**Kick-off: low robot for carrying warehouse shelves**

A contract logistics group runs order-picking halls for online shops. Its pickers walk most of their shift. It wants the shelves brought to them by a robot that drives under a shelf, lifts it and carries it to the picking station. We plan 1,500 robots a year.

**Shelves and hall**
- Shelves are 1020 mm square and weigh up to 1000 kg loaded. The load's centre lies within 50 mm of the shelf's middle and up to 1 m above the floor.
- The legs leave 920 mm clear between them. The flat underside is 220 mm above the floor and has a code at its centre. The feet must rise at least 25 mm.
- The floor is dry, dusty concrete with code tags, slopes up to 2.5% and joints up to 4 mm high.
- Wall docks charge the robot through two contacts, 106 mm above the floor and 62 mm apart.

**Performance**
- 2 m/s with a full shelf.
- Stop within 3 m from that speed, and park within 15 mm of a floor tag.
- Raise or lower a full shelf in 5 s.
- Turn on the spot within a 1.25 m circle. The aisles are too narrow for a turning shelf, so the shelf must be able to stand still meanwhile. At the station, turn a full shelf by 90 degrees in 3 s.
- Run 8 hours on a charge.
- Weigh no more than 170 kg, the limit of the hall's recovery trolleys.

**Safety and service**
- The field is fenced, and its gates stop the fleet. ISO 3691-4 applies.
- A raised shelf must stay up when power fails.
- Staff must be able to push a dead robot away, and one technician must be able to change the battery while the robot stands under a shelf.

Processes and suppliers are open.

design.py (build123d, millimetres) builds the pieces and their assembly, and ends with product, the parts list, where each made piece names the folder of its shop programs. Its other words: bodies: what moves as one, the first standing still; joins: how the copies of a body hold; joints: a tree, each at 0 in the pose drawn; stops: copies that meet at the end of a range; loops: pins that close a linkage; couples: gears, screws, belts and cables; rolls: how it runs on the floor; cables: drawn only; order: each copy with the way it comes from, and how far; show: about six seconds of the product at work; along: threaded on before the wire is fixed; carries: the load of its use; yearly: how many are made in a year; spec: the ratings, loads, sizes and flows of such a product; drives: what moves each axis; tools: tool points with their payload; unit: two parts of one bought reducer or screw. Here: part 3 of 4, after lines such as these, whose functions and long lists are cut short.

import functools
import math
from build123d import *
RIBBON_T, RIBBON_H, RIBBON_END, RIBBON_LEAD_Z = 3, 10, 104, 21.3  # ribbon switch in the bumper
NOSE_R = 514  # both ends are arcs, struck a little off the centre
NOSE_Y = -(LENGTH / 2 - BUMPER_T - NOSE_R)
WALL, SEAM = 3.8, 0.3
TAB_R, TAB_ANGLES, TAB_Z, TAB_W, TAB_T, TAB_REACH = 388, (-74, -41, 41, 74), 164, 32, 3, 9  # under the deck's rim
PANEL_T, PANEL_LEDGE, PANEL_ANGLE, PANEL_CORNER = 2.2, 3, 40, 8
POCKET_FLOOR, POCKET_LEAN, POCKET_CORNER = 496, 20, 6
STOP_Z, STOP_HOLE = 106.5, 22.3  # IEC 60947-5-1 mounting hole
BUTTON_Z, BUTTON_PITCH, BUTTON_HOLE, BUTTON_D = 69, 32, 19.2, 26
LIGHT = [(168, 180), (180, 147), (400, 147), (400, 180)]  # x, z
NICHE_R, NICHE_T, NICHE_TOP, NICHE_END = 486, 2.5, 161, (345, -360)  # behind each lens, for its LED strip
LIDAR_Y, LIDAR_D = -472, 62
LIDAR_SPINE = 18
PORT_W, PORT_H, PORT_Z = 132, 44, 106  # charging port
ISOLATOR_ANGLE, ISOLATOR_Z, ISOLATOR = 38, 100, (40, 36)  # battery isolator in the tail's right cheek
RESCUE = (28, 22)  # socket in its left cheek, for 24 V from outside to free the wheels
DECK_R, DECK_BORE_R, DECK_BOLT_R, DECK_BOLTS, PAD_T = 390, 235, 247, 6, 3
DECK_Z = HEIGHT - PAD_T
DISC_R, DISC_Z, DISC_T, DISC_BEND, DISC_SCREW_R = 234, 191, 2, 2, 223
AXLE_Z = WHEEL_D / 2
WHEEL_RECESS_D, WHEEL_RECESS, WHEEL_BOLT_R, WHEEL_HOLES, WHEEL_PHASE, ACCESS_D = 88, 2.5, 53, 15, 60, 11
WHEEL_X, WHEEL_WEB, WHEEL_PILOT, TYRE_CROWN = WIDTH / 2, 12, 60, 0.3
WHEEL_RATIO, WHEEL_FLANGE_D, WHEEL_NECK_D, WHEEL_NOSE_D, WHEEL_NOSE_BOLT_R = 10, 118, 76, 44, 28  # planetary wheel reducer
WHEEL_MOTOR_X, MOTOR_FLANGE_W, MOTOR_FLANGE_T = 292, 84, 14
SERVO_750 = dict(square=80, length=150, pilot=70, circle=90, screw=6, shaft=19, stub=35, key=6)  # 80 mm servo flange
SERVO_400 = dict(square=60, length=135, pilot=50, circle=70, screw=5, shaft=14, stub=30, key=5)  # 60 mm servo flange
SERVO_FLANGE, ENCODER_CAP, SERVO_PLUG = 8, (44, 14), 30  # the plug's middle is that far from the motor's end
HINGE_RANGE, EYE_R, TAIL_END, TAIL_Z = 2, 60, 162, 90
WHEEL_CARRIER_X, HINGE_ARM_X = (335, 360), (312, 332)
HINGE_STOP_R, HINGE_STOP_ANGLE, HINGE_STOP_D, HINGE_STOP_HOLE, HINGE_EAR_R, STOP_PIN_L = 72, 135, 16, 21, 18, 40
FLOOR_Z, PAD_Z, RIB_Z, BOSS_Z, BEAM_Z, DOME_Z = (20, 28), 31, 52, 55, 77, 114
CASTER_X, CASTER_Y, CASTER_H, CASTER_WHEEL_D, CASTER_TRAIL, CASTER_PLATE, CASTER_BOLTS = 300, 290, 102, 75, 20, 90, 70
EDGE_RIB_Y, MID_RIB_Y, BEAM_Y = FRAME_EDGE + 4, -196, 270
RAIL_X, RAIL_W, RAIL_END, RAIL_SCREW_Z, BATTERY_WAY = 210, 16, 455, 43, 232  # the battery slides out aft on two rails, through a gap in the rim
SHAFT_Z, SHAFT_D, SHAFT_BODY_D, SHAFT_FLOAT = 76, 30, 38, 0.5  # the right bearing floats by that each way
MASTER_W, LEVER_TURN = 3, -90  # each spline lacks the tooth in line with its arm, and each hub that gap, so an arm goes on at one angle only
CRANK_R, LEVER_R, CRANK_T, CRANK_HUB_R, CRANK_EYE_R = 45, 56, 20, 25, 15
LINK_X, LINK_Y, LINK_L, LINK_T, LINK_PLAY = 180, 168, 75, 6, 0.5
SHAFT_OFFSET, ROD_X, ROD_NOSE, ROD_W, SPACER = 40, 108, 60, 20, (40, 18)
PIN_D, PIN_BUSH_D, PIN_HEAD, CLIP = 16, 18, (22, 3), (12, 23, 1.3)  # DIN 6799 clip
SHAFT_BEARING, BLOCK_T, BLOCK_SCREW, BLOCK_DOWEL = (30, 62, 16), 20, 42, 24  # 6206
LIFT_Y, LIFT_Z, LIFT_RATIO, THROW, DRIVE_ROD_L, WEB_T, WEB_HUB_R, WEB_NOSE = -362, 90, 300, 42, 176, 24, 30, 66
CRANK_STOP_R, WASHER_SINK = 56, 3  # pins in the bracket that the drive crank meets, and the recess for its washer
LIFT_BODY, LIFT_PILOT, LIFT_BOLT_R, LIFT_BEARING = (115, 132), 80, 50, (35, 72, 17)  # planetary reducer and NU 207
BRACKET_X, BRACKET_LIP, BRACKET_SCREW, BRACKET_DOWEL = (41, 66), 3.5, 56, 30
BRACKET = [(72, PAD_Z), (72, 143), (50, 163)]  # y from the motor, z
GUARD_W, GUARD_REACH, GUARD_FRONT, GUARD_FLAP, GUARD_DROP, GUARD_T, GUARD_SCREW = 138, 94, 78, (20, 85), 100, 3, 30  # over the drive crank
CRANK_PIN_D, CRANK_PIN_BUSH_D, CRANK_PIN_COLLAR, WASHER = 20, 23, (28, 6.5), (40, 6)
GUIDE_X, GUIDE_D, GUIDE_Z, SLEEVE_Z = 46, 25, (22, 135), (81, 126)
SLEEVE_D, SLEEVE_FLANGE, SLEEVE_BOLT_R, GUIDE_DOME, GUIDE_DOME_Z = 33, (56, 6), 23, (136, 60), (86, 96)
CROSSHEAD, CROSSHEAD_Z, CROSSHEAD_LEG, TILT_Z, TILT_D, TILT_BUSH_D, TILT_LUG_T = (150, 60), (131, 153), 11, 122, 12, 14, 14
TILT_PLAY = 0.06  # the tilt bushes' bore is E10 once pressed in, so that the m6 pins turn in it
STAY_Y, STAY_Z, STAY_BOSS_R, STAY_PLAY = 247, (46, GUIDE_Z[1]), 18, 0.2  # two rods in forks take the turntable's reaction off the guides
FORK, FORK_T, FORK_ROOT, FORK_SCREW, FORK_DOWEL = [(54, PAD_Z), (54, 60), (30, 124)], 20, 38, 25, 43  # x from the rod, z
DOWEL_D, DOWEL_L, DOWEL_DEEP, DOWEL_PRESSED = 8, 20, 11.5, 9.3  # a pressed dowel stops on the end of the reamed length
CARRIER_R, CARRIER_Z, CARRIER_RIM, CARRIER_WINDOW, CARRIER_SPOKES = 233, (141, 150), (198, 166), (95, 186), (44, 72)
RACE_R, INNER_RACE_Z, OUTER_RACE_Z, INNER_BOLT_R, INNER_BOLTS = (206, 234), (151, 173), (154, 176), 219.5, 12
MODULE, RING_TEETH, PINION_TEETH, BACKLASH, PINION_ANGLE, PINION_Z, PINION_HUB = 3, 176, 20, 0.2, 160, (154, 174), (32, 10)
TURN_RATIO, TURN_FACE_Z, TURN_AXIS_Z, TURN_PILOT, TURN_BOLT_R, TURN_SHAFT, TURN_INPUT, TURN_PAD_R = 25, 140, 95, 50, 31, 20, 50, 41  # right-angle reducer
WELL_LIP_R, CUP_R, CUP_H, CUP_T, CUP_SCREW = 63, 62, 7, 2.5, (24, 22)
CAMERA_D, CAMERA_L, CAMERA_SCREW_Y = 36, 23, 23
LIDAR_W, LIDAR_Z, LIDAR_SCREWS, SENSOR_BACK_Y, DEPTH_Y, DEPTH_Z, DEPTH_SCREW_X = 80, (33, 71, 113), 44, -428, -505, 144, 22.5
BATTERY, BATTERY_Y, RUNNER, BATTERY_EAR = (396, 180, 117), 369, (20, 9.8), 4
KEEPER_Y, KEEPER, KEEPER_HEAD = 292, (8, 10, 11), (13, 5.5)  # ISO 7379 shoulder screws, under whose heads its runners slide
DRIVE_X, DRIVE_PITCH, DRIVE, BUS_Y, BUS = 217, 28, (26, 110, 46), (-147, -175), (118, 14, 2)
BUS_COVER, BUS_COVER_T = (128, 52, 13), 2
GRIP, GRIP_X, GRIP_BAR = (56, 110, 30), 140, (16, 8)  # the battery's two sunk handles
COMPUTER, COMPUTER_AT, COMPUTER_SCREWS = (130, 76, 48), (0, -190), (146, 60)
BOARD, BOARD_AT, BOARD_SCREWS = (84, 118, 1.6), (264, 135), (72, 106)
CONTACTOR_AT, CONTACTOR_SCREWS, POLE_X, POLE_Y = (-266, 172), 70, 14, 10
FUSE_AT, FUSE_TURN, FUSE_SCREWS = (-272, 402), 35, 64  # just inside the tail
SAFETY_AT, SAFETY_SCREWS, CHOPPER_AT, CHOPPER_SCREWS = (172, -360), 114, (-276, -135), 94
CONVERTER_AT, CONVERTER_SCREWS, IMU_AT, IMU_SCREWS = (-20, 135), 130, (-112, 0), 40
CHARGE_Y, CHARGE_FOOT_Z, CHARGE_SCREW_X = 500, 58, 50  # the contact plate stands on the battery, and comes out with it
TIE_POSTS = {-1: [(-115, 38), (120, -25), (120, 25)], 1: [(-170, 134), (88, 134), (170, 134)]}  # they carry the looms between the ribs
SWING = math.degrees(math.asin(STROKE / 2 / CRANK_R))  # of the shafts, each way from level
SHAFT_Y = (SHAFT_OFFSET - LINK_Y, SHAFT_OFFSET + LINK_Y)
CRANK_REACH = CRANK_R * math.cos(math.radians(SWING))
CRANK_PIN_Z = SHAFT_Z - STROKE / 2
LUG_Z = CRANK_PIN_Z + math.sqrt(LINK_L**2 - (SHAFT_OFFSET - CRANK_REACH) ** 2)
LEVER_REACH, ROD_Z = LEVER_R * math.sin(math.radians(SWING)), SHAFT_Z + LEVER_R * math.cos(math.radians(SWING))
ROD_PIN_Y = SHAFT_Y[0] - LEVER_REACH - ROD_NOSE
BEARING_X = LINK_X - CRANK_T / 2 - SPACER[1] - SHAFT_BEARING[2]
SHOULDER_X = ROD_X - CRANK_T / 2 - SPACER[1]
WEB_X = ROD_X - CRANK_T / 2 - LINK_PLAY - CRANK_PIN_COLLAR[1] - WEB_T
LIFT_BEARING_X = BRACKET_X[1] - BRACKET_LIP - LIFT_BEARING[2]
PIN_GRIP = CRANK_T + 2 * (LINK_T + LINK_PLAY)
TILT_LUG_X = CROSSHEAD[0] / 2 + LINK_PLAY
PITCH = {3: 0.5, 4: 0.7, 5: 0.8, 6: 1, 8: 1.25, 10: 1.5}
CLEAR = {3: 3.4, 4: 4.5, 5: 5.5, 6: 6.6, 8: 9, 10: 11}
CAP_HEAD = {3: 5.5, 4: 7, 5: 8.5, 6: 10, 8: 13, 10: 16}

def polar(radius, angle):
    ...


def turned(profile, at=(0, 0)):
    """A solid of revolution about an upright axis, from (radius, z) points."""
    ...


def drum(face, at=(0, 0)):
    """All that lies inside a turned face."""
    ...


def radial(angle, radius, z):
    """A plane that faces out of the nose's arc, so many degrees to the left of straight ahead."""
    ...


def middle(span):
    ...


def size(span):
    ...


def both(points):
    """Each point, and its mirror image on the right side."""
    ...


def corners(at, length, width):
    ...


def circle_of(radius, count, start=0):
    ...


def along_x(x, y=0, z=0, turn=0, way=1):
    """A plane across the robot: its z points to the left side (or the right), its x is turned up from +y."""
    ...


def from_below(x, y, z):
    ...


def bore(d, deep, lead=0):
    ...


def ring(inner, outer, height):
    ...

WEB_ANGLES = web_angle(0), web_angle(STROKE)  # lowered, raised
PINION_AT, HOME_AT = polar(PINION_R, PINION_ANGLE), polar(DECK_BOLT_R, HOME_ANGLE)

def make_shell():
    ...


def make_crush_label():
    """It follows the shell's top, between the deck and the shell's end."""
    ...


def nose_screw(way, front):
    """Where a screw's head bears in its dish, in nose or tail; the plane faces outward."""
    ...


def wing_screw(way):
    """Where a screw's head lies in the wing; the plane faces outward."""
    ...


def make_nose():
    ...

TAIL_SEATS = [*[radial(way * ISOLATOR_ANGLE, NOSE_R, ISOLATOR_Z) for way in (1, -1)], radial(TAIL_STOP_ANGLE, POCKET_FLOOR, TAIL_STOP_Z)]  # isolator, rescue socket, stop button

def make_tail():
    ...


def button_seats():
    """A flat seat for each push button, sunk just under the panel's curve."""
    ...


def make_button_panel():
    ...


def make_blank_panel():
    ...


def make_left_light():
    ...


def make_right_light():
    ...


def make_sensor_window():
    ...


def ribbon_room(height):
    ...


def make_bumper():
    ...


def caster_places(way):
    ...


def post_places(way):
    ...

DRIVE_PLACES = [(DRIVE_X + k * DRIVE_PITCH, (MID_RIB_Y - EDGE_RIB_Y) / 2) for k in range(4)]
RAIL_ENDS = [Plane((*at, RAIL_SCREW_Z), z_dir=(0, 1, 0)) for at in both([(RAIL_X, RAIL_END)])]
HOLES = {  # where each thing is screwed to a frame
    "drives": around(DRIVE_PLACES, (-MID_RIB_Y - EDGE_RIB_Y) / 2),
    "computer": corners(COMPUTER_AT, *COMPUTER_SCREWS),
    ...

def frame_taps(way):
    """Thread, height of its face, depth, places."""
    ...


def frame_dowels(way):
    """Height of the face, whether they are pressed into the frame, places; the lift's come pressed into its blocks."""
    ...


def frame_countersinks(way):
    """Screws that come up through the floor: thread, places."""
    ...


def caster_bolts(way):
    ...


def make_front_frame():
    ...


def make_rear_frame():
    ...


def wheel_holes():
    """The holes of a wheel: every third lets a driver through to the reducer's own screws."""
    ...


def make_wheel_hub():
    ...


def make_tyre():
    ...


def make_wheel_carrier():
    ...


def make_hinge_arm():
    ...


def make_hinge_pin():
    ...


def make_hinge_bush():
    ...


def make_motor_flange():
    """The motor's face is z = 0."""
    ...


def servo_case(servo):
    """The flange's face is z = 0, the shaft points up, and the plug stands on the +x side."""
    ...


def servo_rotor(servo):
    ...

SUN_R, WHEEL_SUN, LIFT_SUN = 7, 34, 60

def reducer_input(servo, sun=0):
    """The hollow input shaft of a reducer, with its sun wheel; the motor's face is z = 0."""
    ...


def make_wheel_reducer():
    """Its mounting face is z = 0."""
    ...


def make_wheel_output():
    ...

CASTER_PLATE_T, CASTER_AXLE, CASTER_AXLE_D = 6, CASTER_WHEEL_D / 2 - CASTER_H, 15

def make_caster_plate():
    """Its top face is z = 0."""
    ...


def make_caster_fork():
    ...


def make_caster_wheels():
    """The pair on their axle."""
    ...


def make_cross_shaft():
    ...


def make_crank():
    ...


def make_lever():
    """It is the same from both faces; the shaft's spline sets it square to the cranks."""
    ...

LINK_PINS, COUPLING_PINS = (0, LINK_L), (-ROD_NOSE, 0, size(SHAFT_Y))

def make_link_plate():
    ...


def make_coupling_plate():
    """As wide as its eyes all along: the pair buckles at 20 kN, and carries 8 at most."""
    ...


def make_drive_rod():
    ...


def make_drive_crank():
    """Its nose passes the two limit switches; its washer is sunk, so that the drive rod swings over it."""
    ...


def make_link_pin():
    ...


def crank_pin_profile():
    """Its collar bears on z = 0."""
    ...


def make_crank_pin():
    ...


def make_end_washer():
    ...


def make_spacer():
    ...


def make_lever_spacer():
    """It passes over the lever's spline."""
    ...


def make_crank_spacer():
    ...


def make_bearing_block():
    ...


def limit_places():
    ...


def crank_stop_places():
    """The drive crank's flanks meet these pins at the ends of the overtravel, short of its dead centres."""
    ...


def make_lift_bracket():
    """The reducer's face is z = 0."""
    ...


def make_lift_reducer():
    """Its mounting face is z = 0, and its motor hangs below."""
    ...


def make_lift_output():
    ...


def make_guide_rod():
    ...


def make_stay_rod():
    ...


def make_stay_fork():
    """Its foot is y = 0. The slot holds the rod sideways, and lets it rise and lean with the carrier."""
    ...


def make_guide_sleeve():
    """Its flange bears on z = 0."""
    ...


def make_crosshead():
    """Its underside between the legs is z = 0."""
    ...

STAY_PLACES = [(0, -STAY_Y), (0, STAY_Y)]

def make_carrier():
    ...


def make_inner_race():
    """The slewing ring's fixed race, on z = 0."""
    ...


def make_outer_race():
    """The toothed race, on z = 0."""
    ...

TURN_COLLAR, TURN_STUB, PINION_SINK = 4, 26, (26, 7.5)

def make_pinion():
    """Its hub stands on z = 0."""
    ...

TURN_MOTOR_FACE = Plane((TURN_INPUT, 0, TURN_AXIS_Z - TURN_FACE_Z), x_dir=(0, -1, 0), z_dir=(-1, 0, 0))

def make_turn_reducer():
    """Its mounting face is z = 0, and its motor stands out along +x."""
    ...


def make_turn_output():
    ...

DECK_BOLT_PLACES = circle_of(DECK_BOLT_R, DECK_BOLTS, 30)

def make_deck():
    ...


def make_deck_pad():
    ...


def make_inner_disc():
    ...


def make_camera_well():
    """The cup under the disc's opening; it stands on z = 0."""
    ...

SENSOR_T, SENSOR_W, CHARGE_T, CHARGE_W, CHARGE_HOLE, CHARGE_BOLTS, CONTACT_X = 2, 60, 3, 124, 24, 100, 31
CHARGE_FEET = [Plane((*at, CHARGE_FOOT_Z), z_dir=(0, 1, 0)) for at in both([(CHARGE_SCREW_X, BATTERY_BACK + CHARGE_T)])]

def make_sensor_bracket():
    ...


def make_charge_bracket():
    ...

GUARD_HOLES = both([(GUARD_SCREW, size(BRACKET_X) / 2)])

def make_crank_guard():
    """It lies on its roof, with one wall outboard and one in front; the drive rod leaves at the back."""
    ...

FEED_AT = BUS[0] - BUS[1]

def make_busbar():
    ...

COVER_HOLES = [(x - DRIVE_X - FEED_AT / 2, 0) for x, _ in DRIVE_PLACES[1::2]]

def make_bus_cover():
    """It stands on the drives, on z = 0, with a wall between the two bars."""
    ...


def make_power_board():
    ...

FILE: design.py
# ---- bought equipment, each standing on z = 0
def case(body, foot=None, holes=(), screw=4, foot_z=0, foot_t=3):
    """A housing with a flange that is screwed down."""
    with BuildPart() as part:
        with BuildSketch():
            RectangleRounded(*body[:2], 3)
        extrude(amount=body[2])
        if foot:
            with BuildSketch(Plane.XY.offset(foot_z)):
                RectangleRounded(*foot, 2.5)
                with Locations(*holes):
                    Circle(CLEAR[screw] / 2, mode=Mode.SUBTRACT)
            extrude(amount=foot_t)
    return part.part


UP, DOWN, LEFT, RIGHT, FORE, AFT = (0, 0, 1), (0, 0, -1), (1, 0, 0), (-1, 0, 0), (0, -1, 0), (0, 1, 0)
DRIVE_POSTS = [y - DRIVE_PLACES[0][1] for y in BUS_Y]
BUS_Z, PLUG_L = BOSS_Z + DRIVE[2] + 4, 4
FUSE_H, CONTACTOR_H, CONVERTER_H, IMU_H, SAFETY_H, CHOPPER_H = 22, 52, 22, 16, 30, 36
PRECHARGE_FUSE, POLE_TAPS = (18, 22, 16), both([(POLE_X, -POLE_Y)])
CHARGE_INLET = (135, BATTERY[1] / 2 + 11, PORT_Z - PAD_Z)  # the housing of the battery's charging socket
SOCKETS = {  # on each unit: where, which way, how wide
    "Servo drive": [
        ((0, 43, DRIVE[2]), UP, 15), *[((0, DRIVE[1] / 2, z), AFT, 8) for z in (35, 15)], ((0, -DRIVE[1] / 2, 20), FORE, 9),
        *[((x, y, DRIVE[2]), UP, 7) for x, y in ((-6, 10), (6, 10), (0, 25))]],
    "Computer": [((way[0] * COMPUTER[0] / 2, y, z), way, 9) for way in (RIGHT, LEFT) for z in (34, 16) for y in (-27, -9, 9, 27)],
    "Battery": [
        ((-BATTERY[0] / 2, 10, 95), RIGHT, 14), ((BATTERY[0] / 2, 10, 95), LEFT, 14), *[((BATTERY[0] / 2, y, 68), LEFT, 9) for y in (24, 42, 60)],
        *[((CHARGE_INLET[0] - 15, CHARGE_INLET[1], CHARGE_INLET[2] + z), RIGHT, 9) for z in (5, -5)]],
    "Safety controller": [((x, y, SAFETY_H), UP, 10) for x in (18, 0, -18) for y in (-36, -12, 12, 36)], "Brake chopper": [((0, -10, CHOPPER_H), UP, 10)],
    "Isolator": [((x, 0, -WALL - ISOLATOR[1]), DOWN, 12) for x in (10, -10)], "Rescue socket": [((0, 0, -WALL - RESCUE[1]), DOWN, 8)],
    "Contactor": [*[((*at, CONTACTOR_H), UP, 12) for at in both([(-POLE_X, POLE_Y)])], ((26, 0, 42), LEFT, 8)], "Precharge fuse": [((0, 0, PRECHARGE_FUSE[2]), UP, 8)],
    "Fuse": [((x, 0, FUSE_H), UP, d) for x, d in ((16, 12), (-16, 12), (0, 8))], "Converter": [((x, 26, CONVERTER_H), UP, 9) for x in (-40, 0, 40)],
    "Inertial unit": [((0, 0, IMU_H), UP, 8)], "Lidar": [((way[0] * LIDAR_W / 2, 10, 28), way, 10) for way in (RIGHT, LEFT)], "Depth camera": [((-15, 12.5, 13), AFT, 8)],
    "Code camera": [((-9, 4, -6.5), AFT, 6)], "Antenna": [((0, -10, 6), FORE, 6)], "Charge block": [((0, y, 0), DOWN, 9) for y in (-5, 5)],
}


def boss(at, way, d, length=PLUG_L):
    return Solid.make_cylinder(d / 2, length + 1, Plane(Vector(at) - Vector(way), z_dir=way))


def sockets(name):
    return [boss(*socket) for socket in SOCKETS[name]]


def make_servo_drive():
    with BuildPart() as part:
        add(case(DRIVE, (DRIVE[0] - 2, DRIVE[1] + 28), corners((0, 0), 0, -MID_RIB_Y - EDGE_RIB_Y)))
        add([boss((0, y, DRIVE[2]), UP, 10) for y in DRIVE_POSTS] + sockets("Servo drive"))
        add([Pos(0, y, DRIVE[2] + PLUG_L) * bore(4, 9) for y in DRIVE_POSTS] + [Pos(0, middle(DRIVE_POSTS), DRIVE[2]) * bore(4, 9)], mode=Mode.SUBTRACT)
    return part.part


def make_computer():
    with BuildPart() as part:
        add(case(COMPUTER, (COMPUTER_SCREWS[0] + 12, COMPUTER[1] - 2), corners((0, 0), *COMPUTER_SCREWS)))
        add(sockets("Computer"))
    return part.part


BATTERY_REAR = Plane((0, BATTERY[1] / 2, 0), x_dir=RIGHT, z_dir=AFT)

BATTERY_TAPS = both([(CHARGE_SCREW_X, CHARGE_FOOT_Z - PAD_Z)])


def make_battery():
    """Each runner is forked at the front, and turned down at the rear into an ear for its screw."""
    rail, fork = BOSS_Z - PAD_Z, KEEPER_Y - BATTERY_Y
    with BuildPart() as part:
        add(case(BATTERY))
        with BuildSketch(Plane.XY.offset(rail)):
            Rectangle(2 * RAIL_X + RUNNER[0], BATTERY[1])
            with Locations(*both([(RAIL_X, fork - KEEPER[1])])):
                SlotCenterToCenter(2 * KEEPER[1] + 2, KEEPER[0] + 0.5, rotation=90, mode=Mode.SUBTRACT)
        extrude(amount=RUNNER[1])
        with BuildSketch(BATTERY_REAR):
            with Locations((0, 2)):
                Rectangle(2 * RAIL_X + RUNNER[0], rail, align=(Align.CENTER, Align.MIN))
            with Locations(*both([(RAIL_X, RAIL_SCREW_Z - PAD_Z)])):
                Circle(CLEAR[6] / 2, mode=Mode.SUBTRACT)
        extrude(amount=-BATTERY_EAR)
        add([BATTERY_REAR * Pos(*at) * bore(5, 12) for at in BATTERY_TAPS], mode=Mode.SUBTRACT)
        with Locations(CHARGE_INLET):
            Box(30, 22, 26)
        add(sockets("Battery"))
        with Locations(*[(*at, BATTERY[2]) for at in both([(GRIP_X, 0)])]):
            Box(*GRIP, align=(Align.CENTER, Align.CENTER, Align.MAX), mode=Mode.SUBTRACT)
            Box(GRIP_BAR[0], GRIP[1], GRIP_BAR[1], align=(Align.CENTER, Align.CENTER, Align.MAX))
    return part.part


def make_safety_controller():
    with BuildPart() as part:
        add(case((60, SAFETY_SCREWS - 14, SAFETY_H), (58, SAFETY_SCREWS + 12), corners((0, 0), 0, SAFETY_SCREWS), 5))
        add(sockets("Safety controller"))
    return part.part


def make_brake_chopper():
    with BuildPart() as part:
        add(case((CHOPPER_SCREWS - 14, 48, CHOPPER_H), (CHOPPER_SCREWS + 12, 46), corners((0, 0), CHOPPER_SCREWS, 0), 5))
        add(sockets("Brake chopper"))
    return part.part


def cheek_unit(d, length):
    """The tail's outside is z = 0; the rim of the body bears on the curved inside."""
    face = -WALL - d**2 / 8 / (NOSE_R - WALL)
    return drum([(d / 2, -WALL - length), (d / 2, face), (11, face), (11, 4.5)])


def make_rescue_socket():
    with BuildPart() as part:
        add([cheek_unit(*RESCUE), *sockets("Rescue socket")])
        add([Pos(*at, 4.5) * bore(4, 12) for at in both([(4.5, 0)])], mode=Mode.SUBTRACT)
    return part.part


def make_isolator():
    with BuildPart() as part:
        add([cheek_unit(*ISOLATOR), *sockets("Isolator")])
        add(drum([(8.05, -10.05), (8.05, -5.95), (6.05, -5.95), (6.05, 5)]), mode=Mode.SUBTRACT)
    return part.part


def make_isolator_knob():
    with BuildPart() as part:
        add(drum([(8, -10), (8, -6), (6, -6), (6, 4.7)]))
        with BuildSketch(Plane.XY.offset(4.7)):
            SlotOverall(21, 8)
        extrude(amount=4)
    return part.part


def make_tie_post():
    """It stands level with the ribs; a tie goes through its head."""
    high = RIB_Z - FLOOR_Z[1]
    with BuildPart() as part:
        add(drum([(2.5, -7), (2.5, 0), (6, 0), (4, high - 8), (7, high - 6), (7, high)]))
        with Locations((0, 0, high - 3)):
            Box(5, 16, 2, mode=Mode.SUBTRACT)
    return part.part


def make_contactor():
    with BuildPart() as part:
        add(case((50, 44, 8), (CONTACTOR_SCREWS + 12, 42), corners((0, 0), CONTACTOR_SCREWS, 0), 5))
        add([drum([(27, 4), (27, CONTACTOR_H - 2), (25, CONTACTOR_H)]), *sockets("Contactor")])
        add([Pos(*at, CONTACTOR_H) * bore(4, 11) for at in POLE_TAPS], mode=Mode.SUBTRACT)
    return part.part


def make_precharge_fuse():
    """Its two tabs are screwed onto the contactor's poles, and each leads straight into a fuse."""
    with BuildPart() as part:
        add(case(PRECHARGE_FUSE, (2 * POLE_X + 10, 12), both([(POLE_X, 0)])))
        add(sockets("Precharge fuse"))
    return part.part


def make_fuse():
    with BuildPart() as part:
        add(case((FUSE_SCREWS - 14, 24, FUSE_H), (FUSE_SCREWS + 12, 22), corners((0, 0), FUSE_SCREWS, 0), 5))
        add(sockets("Fuse"))
    return part.part


def make_converter():
    with BuildPart() as part:
        add(case((CONVERTER_SCREWS - 14, 70, CONVERTER_H), (CONVERTER_SCREWS + 12, 68), corners((0, 0), CONVERTER_SCREWS, 0), 5))
        add(sockets("Converter"))
    return part.part


def make_inertial_unit():
    with BuildPart() as part:
        add(case((26, IMU_SCREWS - 10, IMU_H), (24, IMU_SCREWS + 10), corners((0, 0), 0, IMU_SCREWS)))
        add(sockets("Inertial unit"))
    return part.part


def make_lidar():
    """Its spine, behind the window, closes the nose's notch to a finger."""
    base, head = LIDAR_Z[1] - LIDAR_Z[0], LIDAR_Z[2] - LIDAR_Z[0]
    with BuildPart() as part:
        add(case((LIDAR_W, LIDAR_W, base)))
        add(Pos(0, (LIDAR_W - LIDAR_SPINE) / 2) * case((LIDAR_D, LIDAR_SPINE, head)))
        add([drum([(LIDAR_D / 2 - 0.5, base), (LIDAR_D / 2 - 3, head)]), *sockets("Lidar")])
        add([from_below(*at, 0) * bore(4, 10) for at in corners((0, 0), LIDAR_SCREWS, LIDAR_SCREWS)], mode=Mode.SUBTRACT)
    return part.part


def make_depth_camera():
    with BuildPart() as part:
        add(case((90, 25, 25)))
        add([boss((x, -12.5, 13), FORE, 11, 1) for x in (-30, 0, 30)] + sockets("Depth camera"))
        add([from_below(x, 0, 0) * bore(3, 6) for x in (DEPTH_SCREW_X, -DEPTH_SCREW_X)], mode=Mode.SUBTRACT)
    return part.part


def make_code_camera():
    """It looks up, with six lamps round its lens; its flange bears on z = 0."""
    with BuildPart() as part:
        add(Pos(0, 0, -3) * case((24, 30, 3), (22, 2 * CAMERA_SCREW_Y + 10), HOLES["camera"]))
        add([drum([(CAMERA_D / 2, 0), (CAMERA_D / 2, CAMERA_L), (8, CAMERA_L), (8, CAMERA_L + 4)]), Pos(-8, -4, -10) * case((16, 16, 7.5))])
        add([boss((*at, CAMERA_L), UP, 4, 1.5) for at in circle_of(13, 6)] + sockets("Code camera"))
    return part.part


def make_antenna():
    with BuildPart() as part:
        add([drum([(3, -10), (3, 0), (11, 0), (11, 12), (7, 16), (6, 60), (4, 62)]), *sockets("Antenna")])
    return part.part


SWITCH_L = 44


def make_proximity_switch():
    """Its sensing face is z = 0."""
    return drum([(2.5, -SWITCH_L), (2.5, 4 - SWITCH_L), (4, 4 - SWITCH_L), (4, 0)])


def make_charge_block():
    """Its back is z = 0."""
    with BuildPart() as part:
        add([case((PORT_W - 6, PORT_H - 6, 25)), *sockets("Charge block")])
        add([from_below(x, 0, 0) * bore(5, 12) for x in (CHARGE_BOLTS / 2, -CHARGE_BOLTS / 2)], mode=Mode.SUBTRACT)
        add([Pos(x, 0, 25) * make_charge_contact() for x in (CONTACT_X, -CONTACT_X)], mode=Mode.SUBTRACT)
    return part.part


def make_charge_contact():
    """Its foot is moulded into the block."""
    with BuildPart() as part:
        add(case((48, 28, 3)))
        for width, z in ((8, 0), (16, -4)):
            with Locations((0, 0, z)):
                Box(30, width, 4, align=(Align.CENTER, Align.CENTER, Align.MAX))
    return part.part


STOP_TRAVEL, BUTTON_TRAVEL, STOP_BACK, BUTTON_BACK = 4, 1.5, 36, 28


def make_stop_button():
    """The collar bears on z = 0."""
    with BuildPart() as part:
        add(drum([(9, -STOP_BACK), (9, -14), (11, -14), (11, 0), (16, 0), (16, 4), (12, 5)]))
        add(drum([(7.05, -8 - STOP_TRAVEL), (7.05, -5), (6.05, -5), (6.05, 6)]), mode=Mode.SUBTRACT)
    return part.part


def make_stop_head():
    """It stands further out than its stroke, before the panel and the push buttons, so that a palm works it."""
    return drum([(7, -8), (7, -5), (6, -5), (6, 5 + STOP_TRAVEL), (13.5, 5 + STOP_TRAVEL), (13.5, 14), (15.5, 15), (15.5, 20), (14.5, 23), (11, 25), (5, 25.5)])


def make_push_button():
    with BuildPart() as part:
        add(drum([(8, -BUTTON_BACK), (8, -14), (9.5, -14), (9.5, 0), (BUTTON_D / 2, 0), (BUTTON_D / 2, 1.5), (BUTTON_D / 2 - 1.5, 2.5)]))
        add(drum([(8.55, -6 - BUTTON_TRAVEL), (8.55, -4), (8.05, -4), (8.05, 3)]), mode=Mode.SUBTRACT)
    return part.part


def make_button_cap():
    return drum([(8.5, -6), (8.5, -4), (8, -4), (8, 2.2), (7.5, 2.7)])


def nut(d, across, thick):
    with BuildPart() as part:
        with BuildSketch():
            RegularPolygon(across / 2, 6, major_radius=False)
            Circle(d / 2, mode=Mode.SUBTRACT)
        extrude(amount=thick)
    return part.part


STRIP_ANGLES, STRIP, STRIP_AT = (22.5, 44), (1.5, 10), (NICHE_R, middle((LIGHT[1][1], NICHE_TOP)))


def make_led_strip():
    with BuildPart() as part:
        with BuildSketch(Plane.XZ):
            with Locations(STRIP_AT):
                Rectangle(*STRIP, align=(Align.MIN, Align.CENTER))
        revolve(axis=Axis.Z, revolution_arc=size(STRIP_ANGLES))
    return part.part


def make_post():
    with BuildPart() as part:
        add(nut(1, 8, TAB_Z - DOME_Z))
        add(drum([(2.5, -8), (2.5, TAB_Z - DOME_Z - 1)]))
        add(Pos(0, 0, TAB_Z - DOME_Z) * bore(5, 10), mode=Mode.SUBTRACT)
    return part.part


# ---- standard parts
def screw(d, length, head):
    """A socket screw: its head's face, from the shank up."""
    with BuildPart() as part:
        add(drum([(0.4 * d, -length), (d / 2, 0.1 * d - length), *head]))
        with BuildSketch(Plane.XY.offset(head[-1][1])):
            RegularPolygon(0.32 * d, 6, major_radius=False)
        extrude(amount=-0.42 * d, mode=Mode.SUBTRACT)
    return part.part


def cap_screw(d, length):
    return screw(d, length, [(d / 2, 0), (CAP_HEAD[d] / 2, 0), (CAP_HEAD[d] / 2, 0.9 * d), (0.45 * CAP_HEAD[d], d)])


def flat_screw(d, length):
    return screw(d, length, [(d / 2, -0.62 * d), (1.12 * d, 0)])


def button_screw(d, length):
    return screw(d, length, [(d / 2, 0), (0.95 * d, 0), (0.95 * d, 0.08 * d), (0.86 * d, 0.22 * d), (0.4 * d, 0.55 * d)])


def make_battery_keeper():
    """Its shoulder bears on z = 0."""
    (d, length, thread), (head, high) = KEEPER, KEEPER_HEAD
    return screw(6, thread, [(3, 0), (d / 2, 0), (d / 2, length), (head / 2, length), (head / 2, length + high)])


def dowel(d, length):
    return drum([(0.4 * d, 0), (d / 2, 0.1 * d), (d / 2, length - 0.1 * d), (0.4 * d, length)])


def make_clip():
    with BuildPart() as part:
        with BuildSketch():
            Circle(CLIP[1] / 2)
            Circle(CLIP[0] / 2, mode=Mode.SUBTRACT)
            Rectangle(CLIP[1], 0.85 * CLIP[0], align=(Align.MIN, Align.CENTER), mode=Mode.SUBTRACT)
        extrude(amount=CLIP[2])
    return part.part


def bearing_ring(bearing, outer):
    """One ring of a bearing."""
    d, big, width = bearing
    split_at, ridge = d / 2 + 0.17 * (big - d), 0.12 * (big - d)  # the balls or rollers are a ridge on the inner ring
    track = [(split_at + 0.02 * outer + r, z * width) for r, z in ((0, 0), (0, 0.25), (ridge, 0.5), (0, 0.75), (0, 1))]
    return turned([((big if outer else d) / 2, width), ((big if outer else d) / 2, 0), *track])


# ---- where each copy stands; the left side comes before the right, the front before the rear
HALVES, SIDES = (Pos(), Rot(0, 0, 180)), (1, -1)


def on_axle(x, turn=WHEEL_PHASE):
    return [along_x(way * x, 0, AXLE_Z, turn, way) for way in SIDES]


def on_each(planes, points, z=0, flip=False):
    return [plane * Pos(*at, z) * Rot(180 * flip, 0, 0) for plane in planes for at in points]


def upright(points, z):
    return [Pos(*at, z) for at in points]


def hanging(points, z):
    return [from_below(*at, z) for at in points]


def on_shafts(x, sides=SIDES):
    return [along_x(way * x, y, SHAFT_Z, 180 + SWING, way) for y in SHAFT_Y for way in sides]


def pinned(pins):
    """Pins and their clips, from x of the middle, y and z; the links' pins go in from outboard."""
    heads = [along_x(x + way * PIN_GRIP / 2, y, z, 0, way) for x, y, z in pins for way in [1 if x == LINK_X else -1]]
    return heads, [head * Pos(0, 0, -PIN_GRIP - CLIP[2]) for head in heads]


WHEEL_MOTORS = [along_x(way * WHEEL_MOTOR_X, 0, AXLE_Z, 180, way) for way in SIDES]
LIFT_MOTOR = along_x(BRACKET_X[0] - LIFT_BODY[1], LIFT_Y, LIFT_Z, 90)
TURN_REDUCER = Pos(*PINION_AT, TURN_FACE_Z)
TURN_MOTOR = Plane(TURN_REDUCER * Location(TURN_MOTOR_FACE))
LIFT_AXIS = along_x(BRACKET_X[0], LIFT_Y, LIFT_Z)
WEB = along_x(WEB_X, LIFT_Y, LIFT_Z, WEB_ANGLES[0])
CRANK_PIN = Plane(WEB * Pos(THROW, 0, WEB_T))
CRANK_EYES = [(way * LINK_X, y - CRANK_REACH, CRANK_PIN_Z) for y in SHAFT_Y for way in SIDES]
LUG_EYES = [(way * LINK_X, y, LUG_Z) for y in (-LINK_Y, LINK_Y) for way in SIDES]
ROD_EYES = [(ROD_X, ROD_PIN_Y + ROD_NOSE + y, ROD_Z) for y in COUPLING_PINS]
LINK_LEAN = math.degrees(math.atan2(LUG_Z - CRANK_PIN_Z, CRANK_REACH - SHAFT_OFFSET))
ROD_LEAN = math.degrees(math.atan2(ROD_Z - CRANK_PIN.origin.Z, ROD_PIN_Y - CRANK_PIN.origin.Y))
PLATE_SIDES = (-PIN_GRIP / 2, PIN_GRIP / 2 - LINK_T)
CASTERS = caster_places(-1) + caster_places(1)
POSTS = post_places(-1) + post_places(1)
STOP_SEAT = radial(PANEL_ANGLE, POCKET_FLOOR, STOP_Z)
BUTTON_SEATS = [Plane(seat) for seat in button_seats()]
LIMITS = [LIFT_AXIS * Pos(*at, WEB_X - BRACKET_X[0] - 1.5) for at in limit_places()]
CHARGE_FACE = Plane((0, CHARGE_Y, PORT_Z), x_dir=(1, 0, 0), z_dir=AFT)
GUARD = Plane((BRACKET_X[0], LIFT_Y, BRACKET[2][1] + GUARD_T), x_dir=AFT, z_dir=DOWN)
FEEDS = [(DRIVE_X + FEED_AT, y) for y in BUS_Y]
MOTOR_BOLTS = circle_of(SERVO_750["circle"] / 2, 4, 45)
ISOLATOR_AT, RESCUE_AT, TAIL_STOP_AT = [Plane(HALVES[1] * Location(seat)) for seat in TAIL_SEATS]
CONTACTOR_TOP = Plane((*CONTACTOR_AT, PAD_Z + CONTACTOR_H))
BUS_COVER_AT = Plane((DRIVE_X + FEED_AT / 2, middle(BUS_Y), BOSS_Z + DRIVE[2]))
STOP_PIN_AT = Vector(polar(HINGE_STOP_R, HINGE_STOP_ANGLE)) + Vector(0, AXLE_Z)

PLACES = {
    "Front frame": [Pos()], "Rear frame": [Pos()], "Shell": HALVES, "Crush label": HALVES, "Nose": HALVES[:1], "Tail": HALVES[1:], "Bumper": HALVES, "Ribbon switch": HALVES,
    "Button panel": [Pos()], "Blank panel": [Pos()], "Left light": HALVES, "Right light": HALVES, "Sensor window": [Pos()],
    "LED strip": [half * Pos(0, NOSE_Y) * Rot(0, 0, angle - 90) for half in HALVES for angle in (STRIP_ANGLES[0], -STRIP_ANGLES[1])],
    "Post": upright(POSTS, DOME_Z), "Shell screw": upright(POSTS, TAB_Z + TAB_T),
    "Fascia screw": [half * Location(nose_screw(way, front)) for half, front in zip(HALVES, (True, False)) for way in SIDES],
    "Wing screw": [half * Location(wing_screw(way)) for half in HALVES for way in SIDES],
    "Stop button": [STOP_SEAT, TAIL_STOP_AT], "Stop head": [STOP_SEAT, TAIL_STOP_AT],
    "Stop nut": [STOP_SEAT * Pos(0, 0, -PANEL_T) * Rot(180, 0, 0), TAIL_STOP_AT * Pos(0, 0, -WALL) * Rot(180, 0, 0)],
    "Isolator": [ISOLATOR_AT], "Isolator knob": [ISOLATOR_AT], "Isolator nut": [ISOLATOR_AT], "Rescue socket": [RESCUE_AT], "Rescue nut": [RESCUE_AT],
    "Push button": BUTTON_SEATS, "Button cap": BUTTON_SEATS, "Button nut": on_each(BUTTON_SEATS, [(0, 0)], -PANEL_T, True),
    "Caster plate": upright(CASTERS, CASTER_H), "Caster fork": upright(CASTERS, CASTER_H),
    "Caster wheels": [along_x(x, y + CASTER_TRAIL, CASTER_WHEEL_D / 2) for x, y in CASTERS],
    "Caster screw": hanging(caster_bolts(-1) + caster_bolts(1), CASTER_H - CASTER_PLATE_T),
    "Wheel hub": on_axle(WHEEL_X), "Tyre": on_axle(WHEEL_X), "Wheel screw": on_each(on_axle(WHEEL_X), wheel_holes()[1], -5.5),
    "Wheel reducer": on_axle(WHEEL_CARRIER_X[1]), "Wheel output": on_axle(WHEEL_CARRIER_X[1]), "Wheel input": WHEEL_MOTORS,
    "Reducer screw": on_each(on_axle(WHEEL_CARRIER_X[1]), wheel_holes()[0], 8),
    "Motor flange": WHEEL_MOTORS, "Flange screw": on_each(WHEEL_MOTORS, circle_of(WHEEL_NOSE_BOLT_R, 4), 9, True),
    "Servo 750": [*WHEEL_MOTORS, LIFT_MOTOR], "Rotor 750": [*WHEEL_MOTORS, LIFT_MOTOR],
    "Motor screw": on_each([*WHEEL_MOTORS, LIFT_MOTOR], MOTOR_BOLTS, -SERVO_FLANGE, True),
    "Wheel carrier": [along_x(x, 0, AXLE_Z) for x in (WHEEL_CARRIER_X[0], -WHEEL_CARRIER_X[1])],
    "Hinge arm": [along_x(x, 0, AXLE_Z) for x in (HINGE_ARM_X[0], -HINGE_ARM_X[1])],
    "Hinge pin": on_axle(WHEEL_CARRIER_X[0]), "Hinge bush": on_axle(HINGE_ARM_X[1]),
    "Hinge stop": [along_x(way * HINGE_ARM_X[0], STOP_PIN_AT.X, STOP_PIN_AT.Y, 0, way) for way in SIDES],
    "Tail screw": [Pos(*at, TAIL_Z) for way in (-1, 1) for at in frame_taps(way)[0][3]],
    "Dowel": [Pos(*at, z - DOWEL_L / 2) for way in (-1, 1) for z, _, places in frame_dowels(way) for at in places],
    "Block screw": [from_below(*at, FLOOR_Z[0]) for way in (-1, 1) for at in frame_countersinks(way)[0][1]],
    "Cross shaft": on_shafts(0, (1,)), "Lever": [hub * Rot(0, 0, LEVER_TURN) for hub in on_shafts(ROD_X - CRANK_T / 2, (1,))],
    "Crank": on_shafts(LINK_X - CRANK_T / 2),
    "Spacer": on_shafts(BEARING_X + SHAFT_BEARING[2]) + on_shafts(ROD_X + CRANK_T / 2, (1,)), "Lever spacer": on_shafts(SHOULDER_X, (1,)),
    "Shaft bearing inner": on_shafts(BEARING_X), "Shaft bearing outer": on_shafts(BEARING_X),
    "Bearing block": [along_x(way * BEARING_X, y, SHAFT_Z, 90 - 90 * way, way) for y in SHAFT_Y for way in SIDES],
    "End washer": [*[end.offset(SHAFT_FLOAT * (end.z_dir.X < 0)) for end in on_shafts(LINK_X + CRANK_T / 2)], WEB.offset(WEB_T - WASHER_SINK), CRANK_PIN.offset(crank_pin_profile()[-1][1])],
    "Link plate": [along_x(x + side, y, z, LINK_LEAN) for x, y, z in CRANK_EYES for side in PLATE_SIDES],
    "Coupling plate": [along_x(ROD_X + side, *ROD_EYES[1][1:]) for side in PLATE_SIDES],
    "Link pin": pinned(CRANK_EYES + LUG_EYES + ROD_EYES)[0], "Clip": pinned(CRANK_EYES + LUG_EYES + ROD_EYES)[1],
    "Pin bush": [along_x(x - CRANK_T / 2, y, z) for x, y, z in CRANK_EYES + LUG_EYES + ROD_EYES],
    "Drive rod": [along_x(ROD_X - CRANK_T / 2, CRANK_PIN.origin.Y, CRANK_PIN.origin.Z, ROD_LEAN)],
    "Rod bush": [CRANK_PIN.offset(CRANK_PIN_COLLAR[1] + LINK_PLAY)], "Crank pin": [CRANK_PIN], "Drive crank": [WEB],
    "Lift bracket": [LIFT_AXIS], "Lift reducer": [LIFT_AXIS], "Lift output": [WEB.offset(BRACKET_X[0] - WEB_X)], "Lift input": [LIFT_MOTOR],
    "Crank stop": on_each([LIFT_AXIS], crank_stop_places()),
    "Lift bearing inner": [WEB.offset(LIFT_BEARING_X - WEB_X)], "Lift bearing outer": [WEB.offset(LIFT_BEARING_X - WEB_X)],
    "Crank spacer": [WEB.offset(LIFT_BEARING_X + LIFT_BEARING[2] - WEB_X)],
    "Lift screw": on_each([LIFT_AXIS], circle_of(LIFT_BOLT_R, 4, 45), size(BRACKET_X) - 9),
    "Crank guard": [GUARD], "Guard screw": on_each([GUARD], GUARD_HOLES, 0, True),
    "Proximity switch": [*LIMITS, Pos(*HOME_AT, OUTER_RACE_Z[0] - 1.5)],
    "Lock nut": [*[at * Pos(0, 0, BRACKET_X[0] - WEB_X + 1.5) * Rot(180, 0, 0) for at in LIMITS], from_below(*HOME_AT, CARRIER_Z[0])],
    "Guide sleeve": upright(both([(GUIDE_X, 0)]), GUIDE_DOME_Z[1]), "Sleeve screw": upright(HOLES["sleeves"], GUIDE_DOME_Z[1] + SLEEVE_FLANGE[1]),
    "Guide rod": upright(both([(GUIDE_X, 0)]), GUIDE_Z[0]), "Rod screw": upright(both([(GUIDE_X, 0)]), CROSSHEAD_Z[1] - 10.5),
    "Stay rod": upright(STAY_PLACES, STAY_Z[0]), "Stay screw": upright(STAY_PLACES, CARRIER_Z[1]),
    "Stay fork": [Plane.XZ.offset(-y - FORK_T / 2) * Pos(x, PAD_Z) for x, y in STAY_PLACES],
    "Crosshead": [Pos(0, 0, CROSSHEAD_Z[0])],
    "Tilt bush": [along_x(way * (CROSSHEAD[0] / 2 - 10), 0, TILT_Z, 0, way) for way in SIDES],
    "Tilt pin": [along_x(way * (TILT_LUG_X + TILT_LUG_T - 24), 0, TILT_Z, 0, way) for way in SIDES],
    "Code camera": [from_below(0, 0, GUIDE_DOME_Z[1]), Pos(0, 0, CROSSHEAD_Z[0]) * Rot(0, 0, 180)],
    "Camera screw": upright(HOLES["camera"], GUIDE_DOME_Z[1] + 3) + hanging(HOLES["camera"], CROSSHEAD_Z[0] - 3),
    "Camera well": [Pos(0, 0, CROSSHEAD_Z[1])], "Well screw": upright(corners((0, 0), 2 * CUP_SCREW[0], 2 * CUP_SCREW[1]), CROSSHEAD_Z[1] + CUP_T),
    "Carrier": [Pos()], "Inner race": [Pos(0, 0, INNER_RACE_Z[0])], "Outer race": [Pos(0, 0, OUTER_RACE_Z[0])],
    "Race screw": hanging(circle_of(INNER_BOLT_R, INNER_BOLTS), CARRIER_Z[0]),
    "Turn reducer": [TURN_REDUCER], "Turn output": [TURN_REDUCER * Rot(0, 0, PINION_ANGLE - 180)], "Turn input": [TURN_MOTOR],
    "Servo 400": [TURN_MOTOR], "Rotor 400": [TURN_MOTOR],
    "Turn motor screw": on_each([TURN_MOTOR], circle_of(SERVO_400["circle"] / 2, 4, 45), -SERVO_FLANGE, True),
    "Turn screw": on_each([TURN_REDUCER], circle_of(TURN_BOLT_R, 4, 45), CARRIER_Z[1] - TURN_FACE_Z),
    "Pinion": [TURN_REDUCER * Rot(0, 0, PINION_ANGLE - 180) * Pos(0, 0, TURN_COLLAR)],
    "Pinion washer": [Pos(*PINION_AT, PINION_Z[1] - PINION_SINK[1])], "Pinion screw": [Pos(*PINION_AT, PINION_Z[1] - PINION_SINK[1] + 1.5)],
    "Deck": [Pos()], "Deck pad": [Pos(0, 0, DECK_Z)], "Deck screw": upright(DECK_BOLT_PLACES, DECK_Z - 8.5),
    "Inner disc": [Pos()], "Disc screw": upright(circle_of(DISC_SCREW_R, DECK_BOLTS, 30), DISC_Z),
    "Servo drive": upright(DRIVE_PLACES, BOSS_Z), "Computer": upright([COMPUTER_AT], BOSS_Z), "Inertial unit": upright([IMU_AT], PAD_Z),
    "Case screw": upright(HOLES["drives"] + HOLES["computer"], BOSS_Z + 3) + upright(HOLES["imu"], PAD_Z + 3),
    "Busbar": [Pos(DRIVE_X, y, BUS_Z) for y in BUS_Y], "Bus screw": [Pos(x, y, BUS_Z + BUS[2]) for y in BUS_Y for x, _ in DRIVE_PLACES],
    "Feed screw": upright(FEEDS, BUS_Z + BUS[2]), "Feed nut": hanging(FEEDS, BUS_Z),
    "Bus cover": [BUS_COVER_AT], "Cover screw": on_each([BUS_COVER_AT], COVER_HOLES, BUS_COVER[2]),
    "Safety controller": upright([SAFETY_AT], PAD_Z), "Brake chopper": upright([CHOPPER_AT], PAD_Z), "Unit screw": upright(HOLES["safety"] + HOLES["chopper"], PAD_Z + 3),
    "Tie post": upright(TIE_POSTS[-1] + TIE_POSTS[1], FLOOR_Z[1]),
    "Sensor bracket": [Pos()], "Lidar": [Pos(0, LIDAR_Y, LIDAR_Z[0])], "Lidar screw": hanging(HOLES["lidar"], FLOOR_Z[0]),
    "Depth camera": [Pos(0, DEPTH_Y, DEPTH_Z)], "Depth screw": hanging(both([(DEPTH_SCREW_X, DEPTH_Y)]), DEPTH_Z - SENSOR_T),
    "Battery": [Pos(0, BATTERY_Y, PAD_Z)], "Battery screw": [face.offset(BATTERY_EAR) for face in RAIL_ENDS], "Battery keeper": upright(HOLES["battery"], BOSS_Z),
    "Power board": upright([BOARD_AT], BOSS_Z), "Board screw": upright(HOLES["board"], BOSS_Z + BOARD[2]),
    "Contactor": upright([CONTACTOR_AT], PAD_Z), "Fuse": [Pos(*FUSE_AT, PAD_Z) * Rot(0, 0, FUSE_TURN)], "Converter": upright([CONVERTER_AT], PAD_Z),
    "Precharge fuse": [CONTACTOR_TOP * Pos(0, -POLE_Y)], "Pole screw": on_each([CONTACTOR_TOP], POLE_TAPS, 3),
    "Floor screw": upright(HOLES["contactor"] + HOLES["fuse"] + HOLES["converter"], PAD_Z + 3), "Foot screw": CHARGE_FEET,
    "Charge bracket": [Pos()], "Charge block": [CHARGE_FACE], "Charge contact": on_each([CHARGE_FACE], both([(CONTACT_X, 0)]), 25),
    "Charge screw": on_each([CHARGE_FACE], both([(CHARGE_BOLTS / 2, 0)]), -CHARGE_T, True), "Antenna": upright(caster_places(1), DOME_Z),
}
PLACES["End screw"] = [plane.offset(WASHER[1]) for plane in PLACES["End washer"]]
PLACES = {name: [Location(at) for at in places] for name, places in PLACES.items()}


def placed(name, piece):
    return [place * piece for place in PLACES[name]]


if __name__ == "__main__":
    assembly = Compound(children=[
        *placed("Front frame", make_front_frame()),  # Front frame
        *placed("Rear frame", make_rear_frame()),  # Rear frame
        *placed("Shell", make_shell()),  # Shell
        *placed("Nose", make_nose()),  # Nose

        *placed("Tail", make_tail()),  # Tail
        *placed("Button panel", make_button_panel()),  # Button panel
        *placed("Blank panel", make_blank_panel()),  # Blank panel
        *placed("Left light", make_left_light()),  # Left light
        *placed("Right light", make_right_light()),  # Right light
        *placed("LED strip", make_led_strip()),  # LED strip
        *placed("Sensor window", make_sensor_window()),  # Sensor window
        *placed("Bumper", make_bumper()),  # Bumper
        *placed("Ribbon switch", ribbon_room(RIBBON_H)),  # Ribbon switch
        *placed("Post", make_post()),  # Post
        *placed("Shell screw", button_screw(5, 10)),  # Shell screw
        *placed("Crush label", make_crush_label()),  # Crush label
        *placed("Fascia screw", button_screw(5, 12)),  # Fascia screw
        *placed("Wing screw", flat_screw(4, 12)),  # Wing screw
        *placed("Stop button", make_stop_button()),  # Stop button
        *placed("Stop head", make_stop_head()),  # Stop head
        *placed("Stop nut", nut(22, 25, 4)),  # Stop nut
        *placed("Push button", make_push_button()),  # Push button
        *placed("Button cap", make_button_cap()),  # Button cap
        *placed("Button nut", nut(19, 22, 3)),  # Button nut
        *placed("Caster plate", make_caster_plate()),  # Caster plate
        *placed("Caster fork", make_caster_fork()),  # Caster fork
        *placed("Caster wheels", make_caster_wheels()),  # Caster wheels
        *placed("Caster screw", cap_screw(8, 16)),  # Caster screw
        *placed("Wheel hub", make_wheel_hub()),  # Wheel hub
        *placed("Tyre", make_tyre()),  # Tyre
        *placed("Wheel screw", cap_screw(5, 16)),  # Wheel screw
        *placed("Wheel reducer", make_wheel_reducer()),  # Wheel reducer
        *placed("Wheel output", make_wheel_output()),  # Wheel output
        *placed("Wheel input", reducer_input(SERVO_750, WHEEL_SUN)),  # Wheel input
        *placed("Reducer screw", cap_screw(6, 25)),  # Reducer screw
        *placed("Motor flange", make_motor_flange()),  # Motor flange
        *placed("Flange screw", cap_screw(5, 16)),  # Flange screw
        *placed("Servo 750", servo_case(SERVO_750)),  # Servo 750
        *placed("Rotor 750", servo_rotor(SERVO_750)),  # Rotor 750
        *placed("Motor screw", cap_screw(6, 20)),  # Motor screw
        *placed("Wheel carrier", make_wheel_carrier()),  # Wheel carrier
        *placed("Hinge arm", make_hinge_arm()),  # Hinge arm
        *placed("Hinge pin", make_hinge_pin()),  # Hinge pin
        *placed("Hinge bush", make_hinge_bush()),  # Hinge bush
        *placed("Hinge stop", dowel(HINGE_STOP_D, STOP_PIN_L)),  # Hinge stop
        *placed("Tail screw", cap_screw(10, 55)),  # Tail screw
        *placed("Dowel", dowel(DOWEL_D, DOWEL_L)),  # Dowel
        *placed("Bearing block", make_bearing_block()),  # Bearing block
        *placed("Block screw", flat_screw(10, 30)),  # Block screw
        *placed("Shaft bearing inner", bearing_ring(SHAFT_BEARING, False)),  # Shaft bearing inner
        *placed("Shaft bearing outer", bearing_ring(SHAFT_BEARING, True)),  # Shaft bearing outer
        *placed("Cross shaft", make_cross_shaft()),  # Cross shaft
        *placed("Crank", make_crank()),  # Crank
        *placed("Lever", make_lever()),  # Lever
        *placed("Lever spacer", make_lever_spacer()),  # Lever spacer
        *placed("Spacer", make_spacer()),  # Spacer
        *placed("End washer", make_end_washer()),  # End washer
        *placed("End screw", flat_screw(8, 20)),  # End screw
        *placed("Link plate", make_link_plate()),  # Link plate
        *placed("Coupling plate", make_coupling_plate()),  # Coupling plate
        *placed("Link pin", make_link_pin()),  # Link pin
        *placed("Clip", make_clip()),  # Clip
        *placed("Pin bush", ring(PIN_D, PIN_BUSH_D, CRANK_T)),  # Pin bush
        *placed("Drive rod", make_drive_rod()),  # Drive rod
        *placed("Rod bush", ring(CRANK_PIN_D, CRANK_PIN_BUSH_D, CRANK_T)),  # Rod bush
        *placed("Crank pin", make_crank_pin()),  # Crank pin
        *placed("Drive crank", make_drive_crank()),  # Drive crank
        *placed("Crank stop", dowel(HINGE_STOP_D, STOP_PIN_L)),  # Crank stop
        *placed("Crank spacer", make_crank_spacer()),  # Crank spacer
        *placed("Lift bracket", make_lift_bracket()),  # Lift bracket
        *placed("Lift bearing inner", bearing_ring(LIFT_BEARING, False)),  # Lift bearing inner
        *placed("Lift bearing outer", bearing_ring(LIFT_BEARING, True)),  # Lift bearing outer
        *placed("Lift reducer", make_lift_reducer()),  # Lift reducer
        *placed("Lift output", make_lift_output()),  # Lift output
        *placed("Lift input", reducer_input(SERVO_750, LIFT_SUN)),  # Lift input
        *placed("Lift screw", cap_screw(8, 30)),  # Lift screw
        *placed("Crank guard", make_crank_guard()),  # Crank guard
        *placed("Guard screw", button_screw(5, 12)),  # Guard screw
        *placed("Proximity switch", make_proximity_switch()),  # Proximity switch
        *placed("Lock nut", nut(8, 13, 4)),  # Lock nut
        *placed("Guide sleeve", make_guide_sleeve()),  # Guide sleeve
        *placed("Sleeve screw", cap_screw(5, 16)),  # Sleeve screw
        *placed("Guide rod", make_guide_rod()),  # Guide rod
        *placed("Rod screw", cap_screw(10, 25)),  # Rod screw
        *placed("Stay rod", make_stay_rod()),  # Stay rod
        *placed("Stay screw", flat_screw(10, 30)),  # Stay screw
        *placed("Stay fork", make_stay_fork()),  # Stay fork
        *placed("Crosshead", make_crosshead()),  # Crosshead
        *placed("Tilt bush", ring(TILT_D + TILT_PLAY, TILT_BUSH_D, 10)),  # Tilt bush
        *placed("Tilt pin", dowel(TILT_D, 24)),  # Tilt pin
        *placed("Code camera", make_code_camera()),  # Code camera
        *placed("Camera screw", cap_screw(4, 12)),  # Camera screw
        *placed("Camera well", make_camera_well()),  # Camera well
        *placed("Well screw", button_screw(3, 8)),  # Well screw
        *placed("Carrier", make_carrier()),  # Carrier
        *placed("Inner race", make_inner_race()),  # Inner race
        *placed("Outer race", make_outer_race()),  # Outer race
        *placed("Race screw", button_screw(8, 25)),  # Race screw
        *placed("Turn reducer", make_turn_reducer()),  # Turn reducer
        *placed("Turn output", make_turn_output()),  # Turn output
        *placed("Turn input", reducer_input(SERVO_400)),  # Turn input
        *placed("Servo 400", servo_case(SERVO_400)),  # Servo 400
        *placed("Rotor 400", servo_rotor(SERVO_400)),  # Rotor 400
        *placed("Turn motor screw", cap_screw(5, 16)),  # Turn motor screw
        *placed("Turn screw", flat_screw(5, 16)),  # Turn screw
        *placed("Pinion", make_pinion()),  # Pinion
        *placed("Pinion washer", ring(6.4, 24, 1.5)),  # Pinion washer
        *placed("Pinion screw", cap_screw(6, 16)),  # Pinion screw
        *placed("Deck", make_deck()),  # Deck
        *placed("Deck pad", make_deck_pad()),  # Deck pad
        *placed("Deck screw", cap_screw(8, 20)),  # Deck screw
        *placed("Inner disc", make_inner_disc()),  # Inner disc
        *placed("Disc screw", flat_screw(3, 8)),  # Disc screw
        *placed("Servo drive", make_servo_drive()),  # Servo drive
        *placed("Busbar", make_busbar()),  # Busbar
        *placed("Bus screw", button_screw(4, 8)),  # Bus screw
        *placed("Feed screw", button_screw(5, 10)),  # Feed screw
        *placed("Feed nut", nut(5, 8, 4.7)),  # Feed nut
        *placed("Bus cover", make_bus_cover()),  # Bus cover
        *placed("Cover screw", button_screw(4, 20)),  # Cover screw
        *placed("Safety controller", make_safety_controller()),  # Safety controller
        *placed("Brake chopper", make_brake_chopper()),  # Brake chopper
        *placed("Unit screw", cap_screw(5, 12)),  # Unit screw
        *placed("Computer", make_computer()),  # Computer
        *placed("Inertial unit", make_inertial_unit()),  # Inertial unit
        *placed("Case screw", cap_screw(4, 12)),  # Case screw
        *placed("Sensor bracket", make_sensor_bracket()),  # Sensor bracket
        *placed("Lidar", make_lidar()),  # Lidar
        *placed("Lidar screw", flat_screw(4, 20)),  # Lidar screw
        *placed("Depth camera", make_depth_camera()),  # Depth camera
        *placed("Depth screw", button_screw(3, 6)),  # Depth screw
        *placed("Battery", make_battery()),  # Battery
        *placed("Battery screw", cap_screw(6, 16)),  # Battery screw
        *placed("Battery keeper", make_battery_keeper()),  # Battery keeper
        *placed("Power board", make_power_board()),  # Power board
        *placed("Board screw", button_screw(3, 8)),  # Board screw
        *placed("Contactor", make_contactor()),  # Contactor
        *placed("Precharge fuse", make_precharge_fuse()),  # Precharge fuse
        *placed("Pole screw", cap_screw(4, 12)),  # Pole screw
        *placed("Fuse", make_fuse()),  # Fuse
        *placed("Converter", make_converter()),  # Converter
        *placed("Floor screw", cap_screw(5, 12)),  # Floor screw
        *placed("Charge bracket", make_charge_bracket()),  # Charge bracket
        *placed("Charge block", make_charge_block()),  # Charge block
        *placed("Charge contact", make_charge_contact()),  # Charge contact
        *placed("Charge screw", button_screw(5, 12)),  # Charge screw
        *placed("Foot screw", cap_screw(5, 12)),  # Foot screw
        *placed("Antenna", make_antenna()),  # Antenna
        *placed("Isolator", make_isolator()),  # Isolator
        *placed("Isolator knob", make_isolator_knob()),  # Isolator knob
        *placed("Isolator nut", nut(22, 25, 4)),  # Isolator nut
        *placed("Rescue socket", make_rescue_socket()),  # Rescue socket
        *placed("Rescue nut", nut(22, 25, 4)),  # Rescue nut
        *placed("Tie post", make_tie_post()),  # Tie post
    ])


# ---- the product
def copies(name, *numbers):
    return [f"{name}-{k}" for k in numbers or range(1, len(PLACES[name]) + 1)]


def every(*names):
    return [copy for name in names for copy in copies(name)]


def one_each(number, *names):
    return [f"{name}-{number}" for name in names]


def share(name, part, parts):
    """That part of a piece's copies, when they are dealt in order."""
    count = len(PLACES[name]) // parts
    return copies(name)[(part - 1) * count:part * count]


def place_of(copy):
    name, _, number = copy.rpartition("-")
    return Plane(PLACES[name][int(number) - 1])


def made(material, finish):
    return {"material": material, "finish": finish}


def bought(name, finish="steel", grams=None, material=None, threads=(), **more):
    known = {"grams": grams, "material": material, "threads": list(threads)}
    return {"bought": name, "finish": finish, **{key: value for key, value in known.items() if value}, **more}


def female(d, points, z0, z1, plane=Plane.XY, pitch=None):
    return [{"male": False, "d": d, "pitch": pitch or PITCH[d], "from": plane.from_local_coords((*at, z0)), "to": plane.from_local_coords((*at, z1))} for at in points]


def male(d, pitch, z0, z1):
    return [{"male": True, "d": d, "pitch": pitch, "from": [0, 0, z0], "to": [0, 0, z1]}]


BLACK, GREY, BLUE, CENTRE = "#141414 plastic", "#4a4a4c paint", "#38b6ff plastic", [(0, 0)]
WHEEL_REDUCER = "planetary wheel reducer 10:1, hub bearings 7 kN, lip seal"
LIFT_REDUCER = "planetary reducer 120 frame, 300:1, 400 N m (800 at a stop), tapered roller bearings, splined shaft with a master gap"
TURN_REDUCER_NAME = "right-angle planetary reducer 70 frame, 25:1, 20 mm shaft in tapered roller bearings, 3.2 kN radial"
MOTOR_750 = "servo motor 48 V 750 W 3000 rpm, 80 flange, spring brake, absolute encoder with a sin/cos track"
MOTOR_400 = "servo motor 48 V 400 W 3000 rpm, 60 flange, spring brake, absolute encoder"
SLEWING_RING = "four-point slewing ring, module 3, 176 outer teeth, sealed"
CASTER = "twin-wheel swivel caster 75 mm, 500 kg"
STOP_BUTTON, PUSH_BUTTON, CHARGE_PLATE = "emergency stop button 22 mm, 2 NC, twist release", "push button 19 mm, 24 V 3 A, 1 NO and 1 NC", "charging contact plate, two poles, 60 V 40 A"
ISOLATOR_NAME = "battery isolator 80 V DC 100 A, 22 mm panel mount, quarter turn"
SCREWS = {
    "ISO4762 M4x12": ["Camera screw", "Case screw", "Pole screw"], "ISO4762 M5x12": ["Unit screw", "Floor screw", "Foot screw"],
    "ISO4762 M5x16": ["Wheel screw", "Flange screw", "Sleeve screw", "Turn motor screw"], "ISO4762 M6x16": ["Battery screw", "Pinion screw"],
    "ISO4762 M6x20": ["Motor screw"], "ISO4762 M6x25": ["Reducer screw"], "ISO4762 M8x20": ["Deck screw"], "ISO7380 M8x25": ["Race screw"], "ISO4762 M8x30": ["Lift screw"],
    "ISO4762 M10x25": ["Rod screw"], "ISO4762 M10x55": ["Tail screw"],
    "ISO10642 M3x8": ["Disc screw"], "ISO10642 M4x12": ["Wing screw"], "ISO10642 M4x20": ["Lidar screw"], "ISO10642 M5x16": ["Turn screw"],
    "ISO10642 M8x20": ["End screw"], "ISO10642 M10x30": ["Block screw", "Stay screw"],
    "ISO7380 M3x6": ["Depth screw"], "ISO7380 M3x8": ["Well screw", "Board screw"], "ISO7380 M4x8": ["Bus screw"], "ISO7380 M5x10": ["Shell screw", "Feed screw"],
    "ISO7380 M5x12": ["Fascia screw", "Charge screw", "Guard screw"], "ISO7380 M4x20": ["Cover screw"], "ISO4762 M8x16": ["Caster screw"],
}
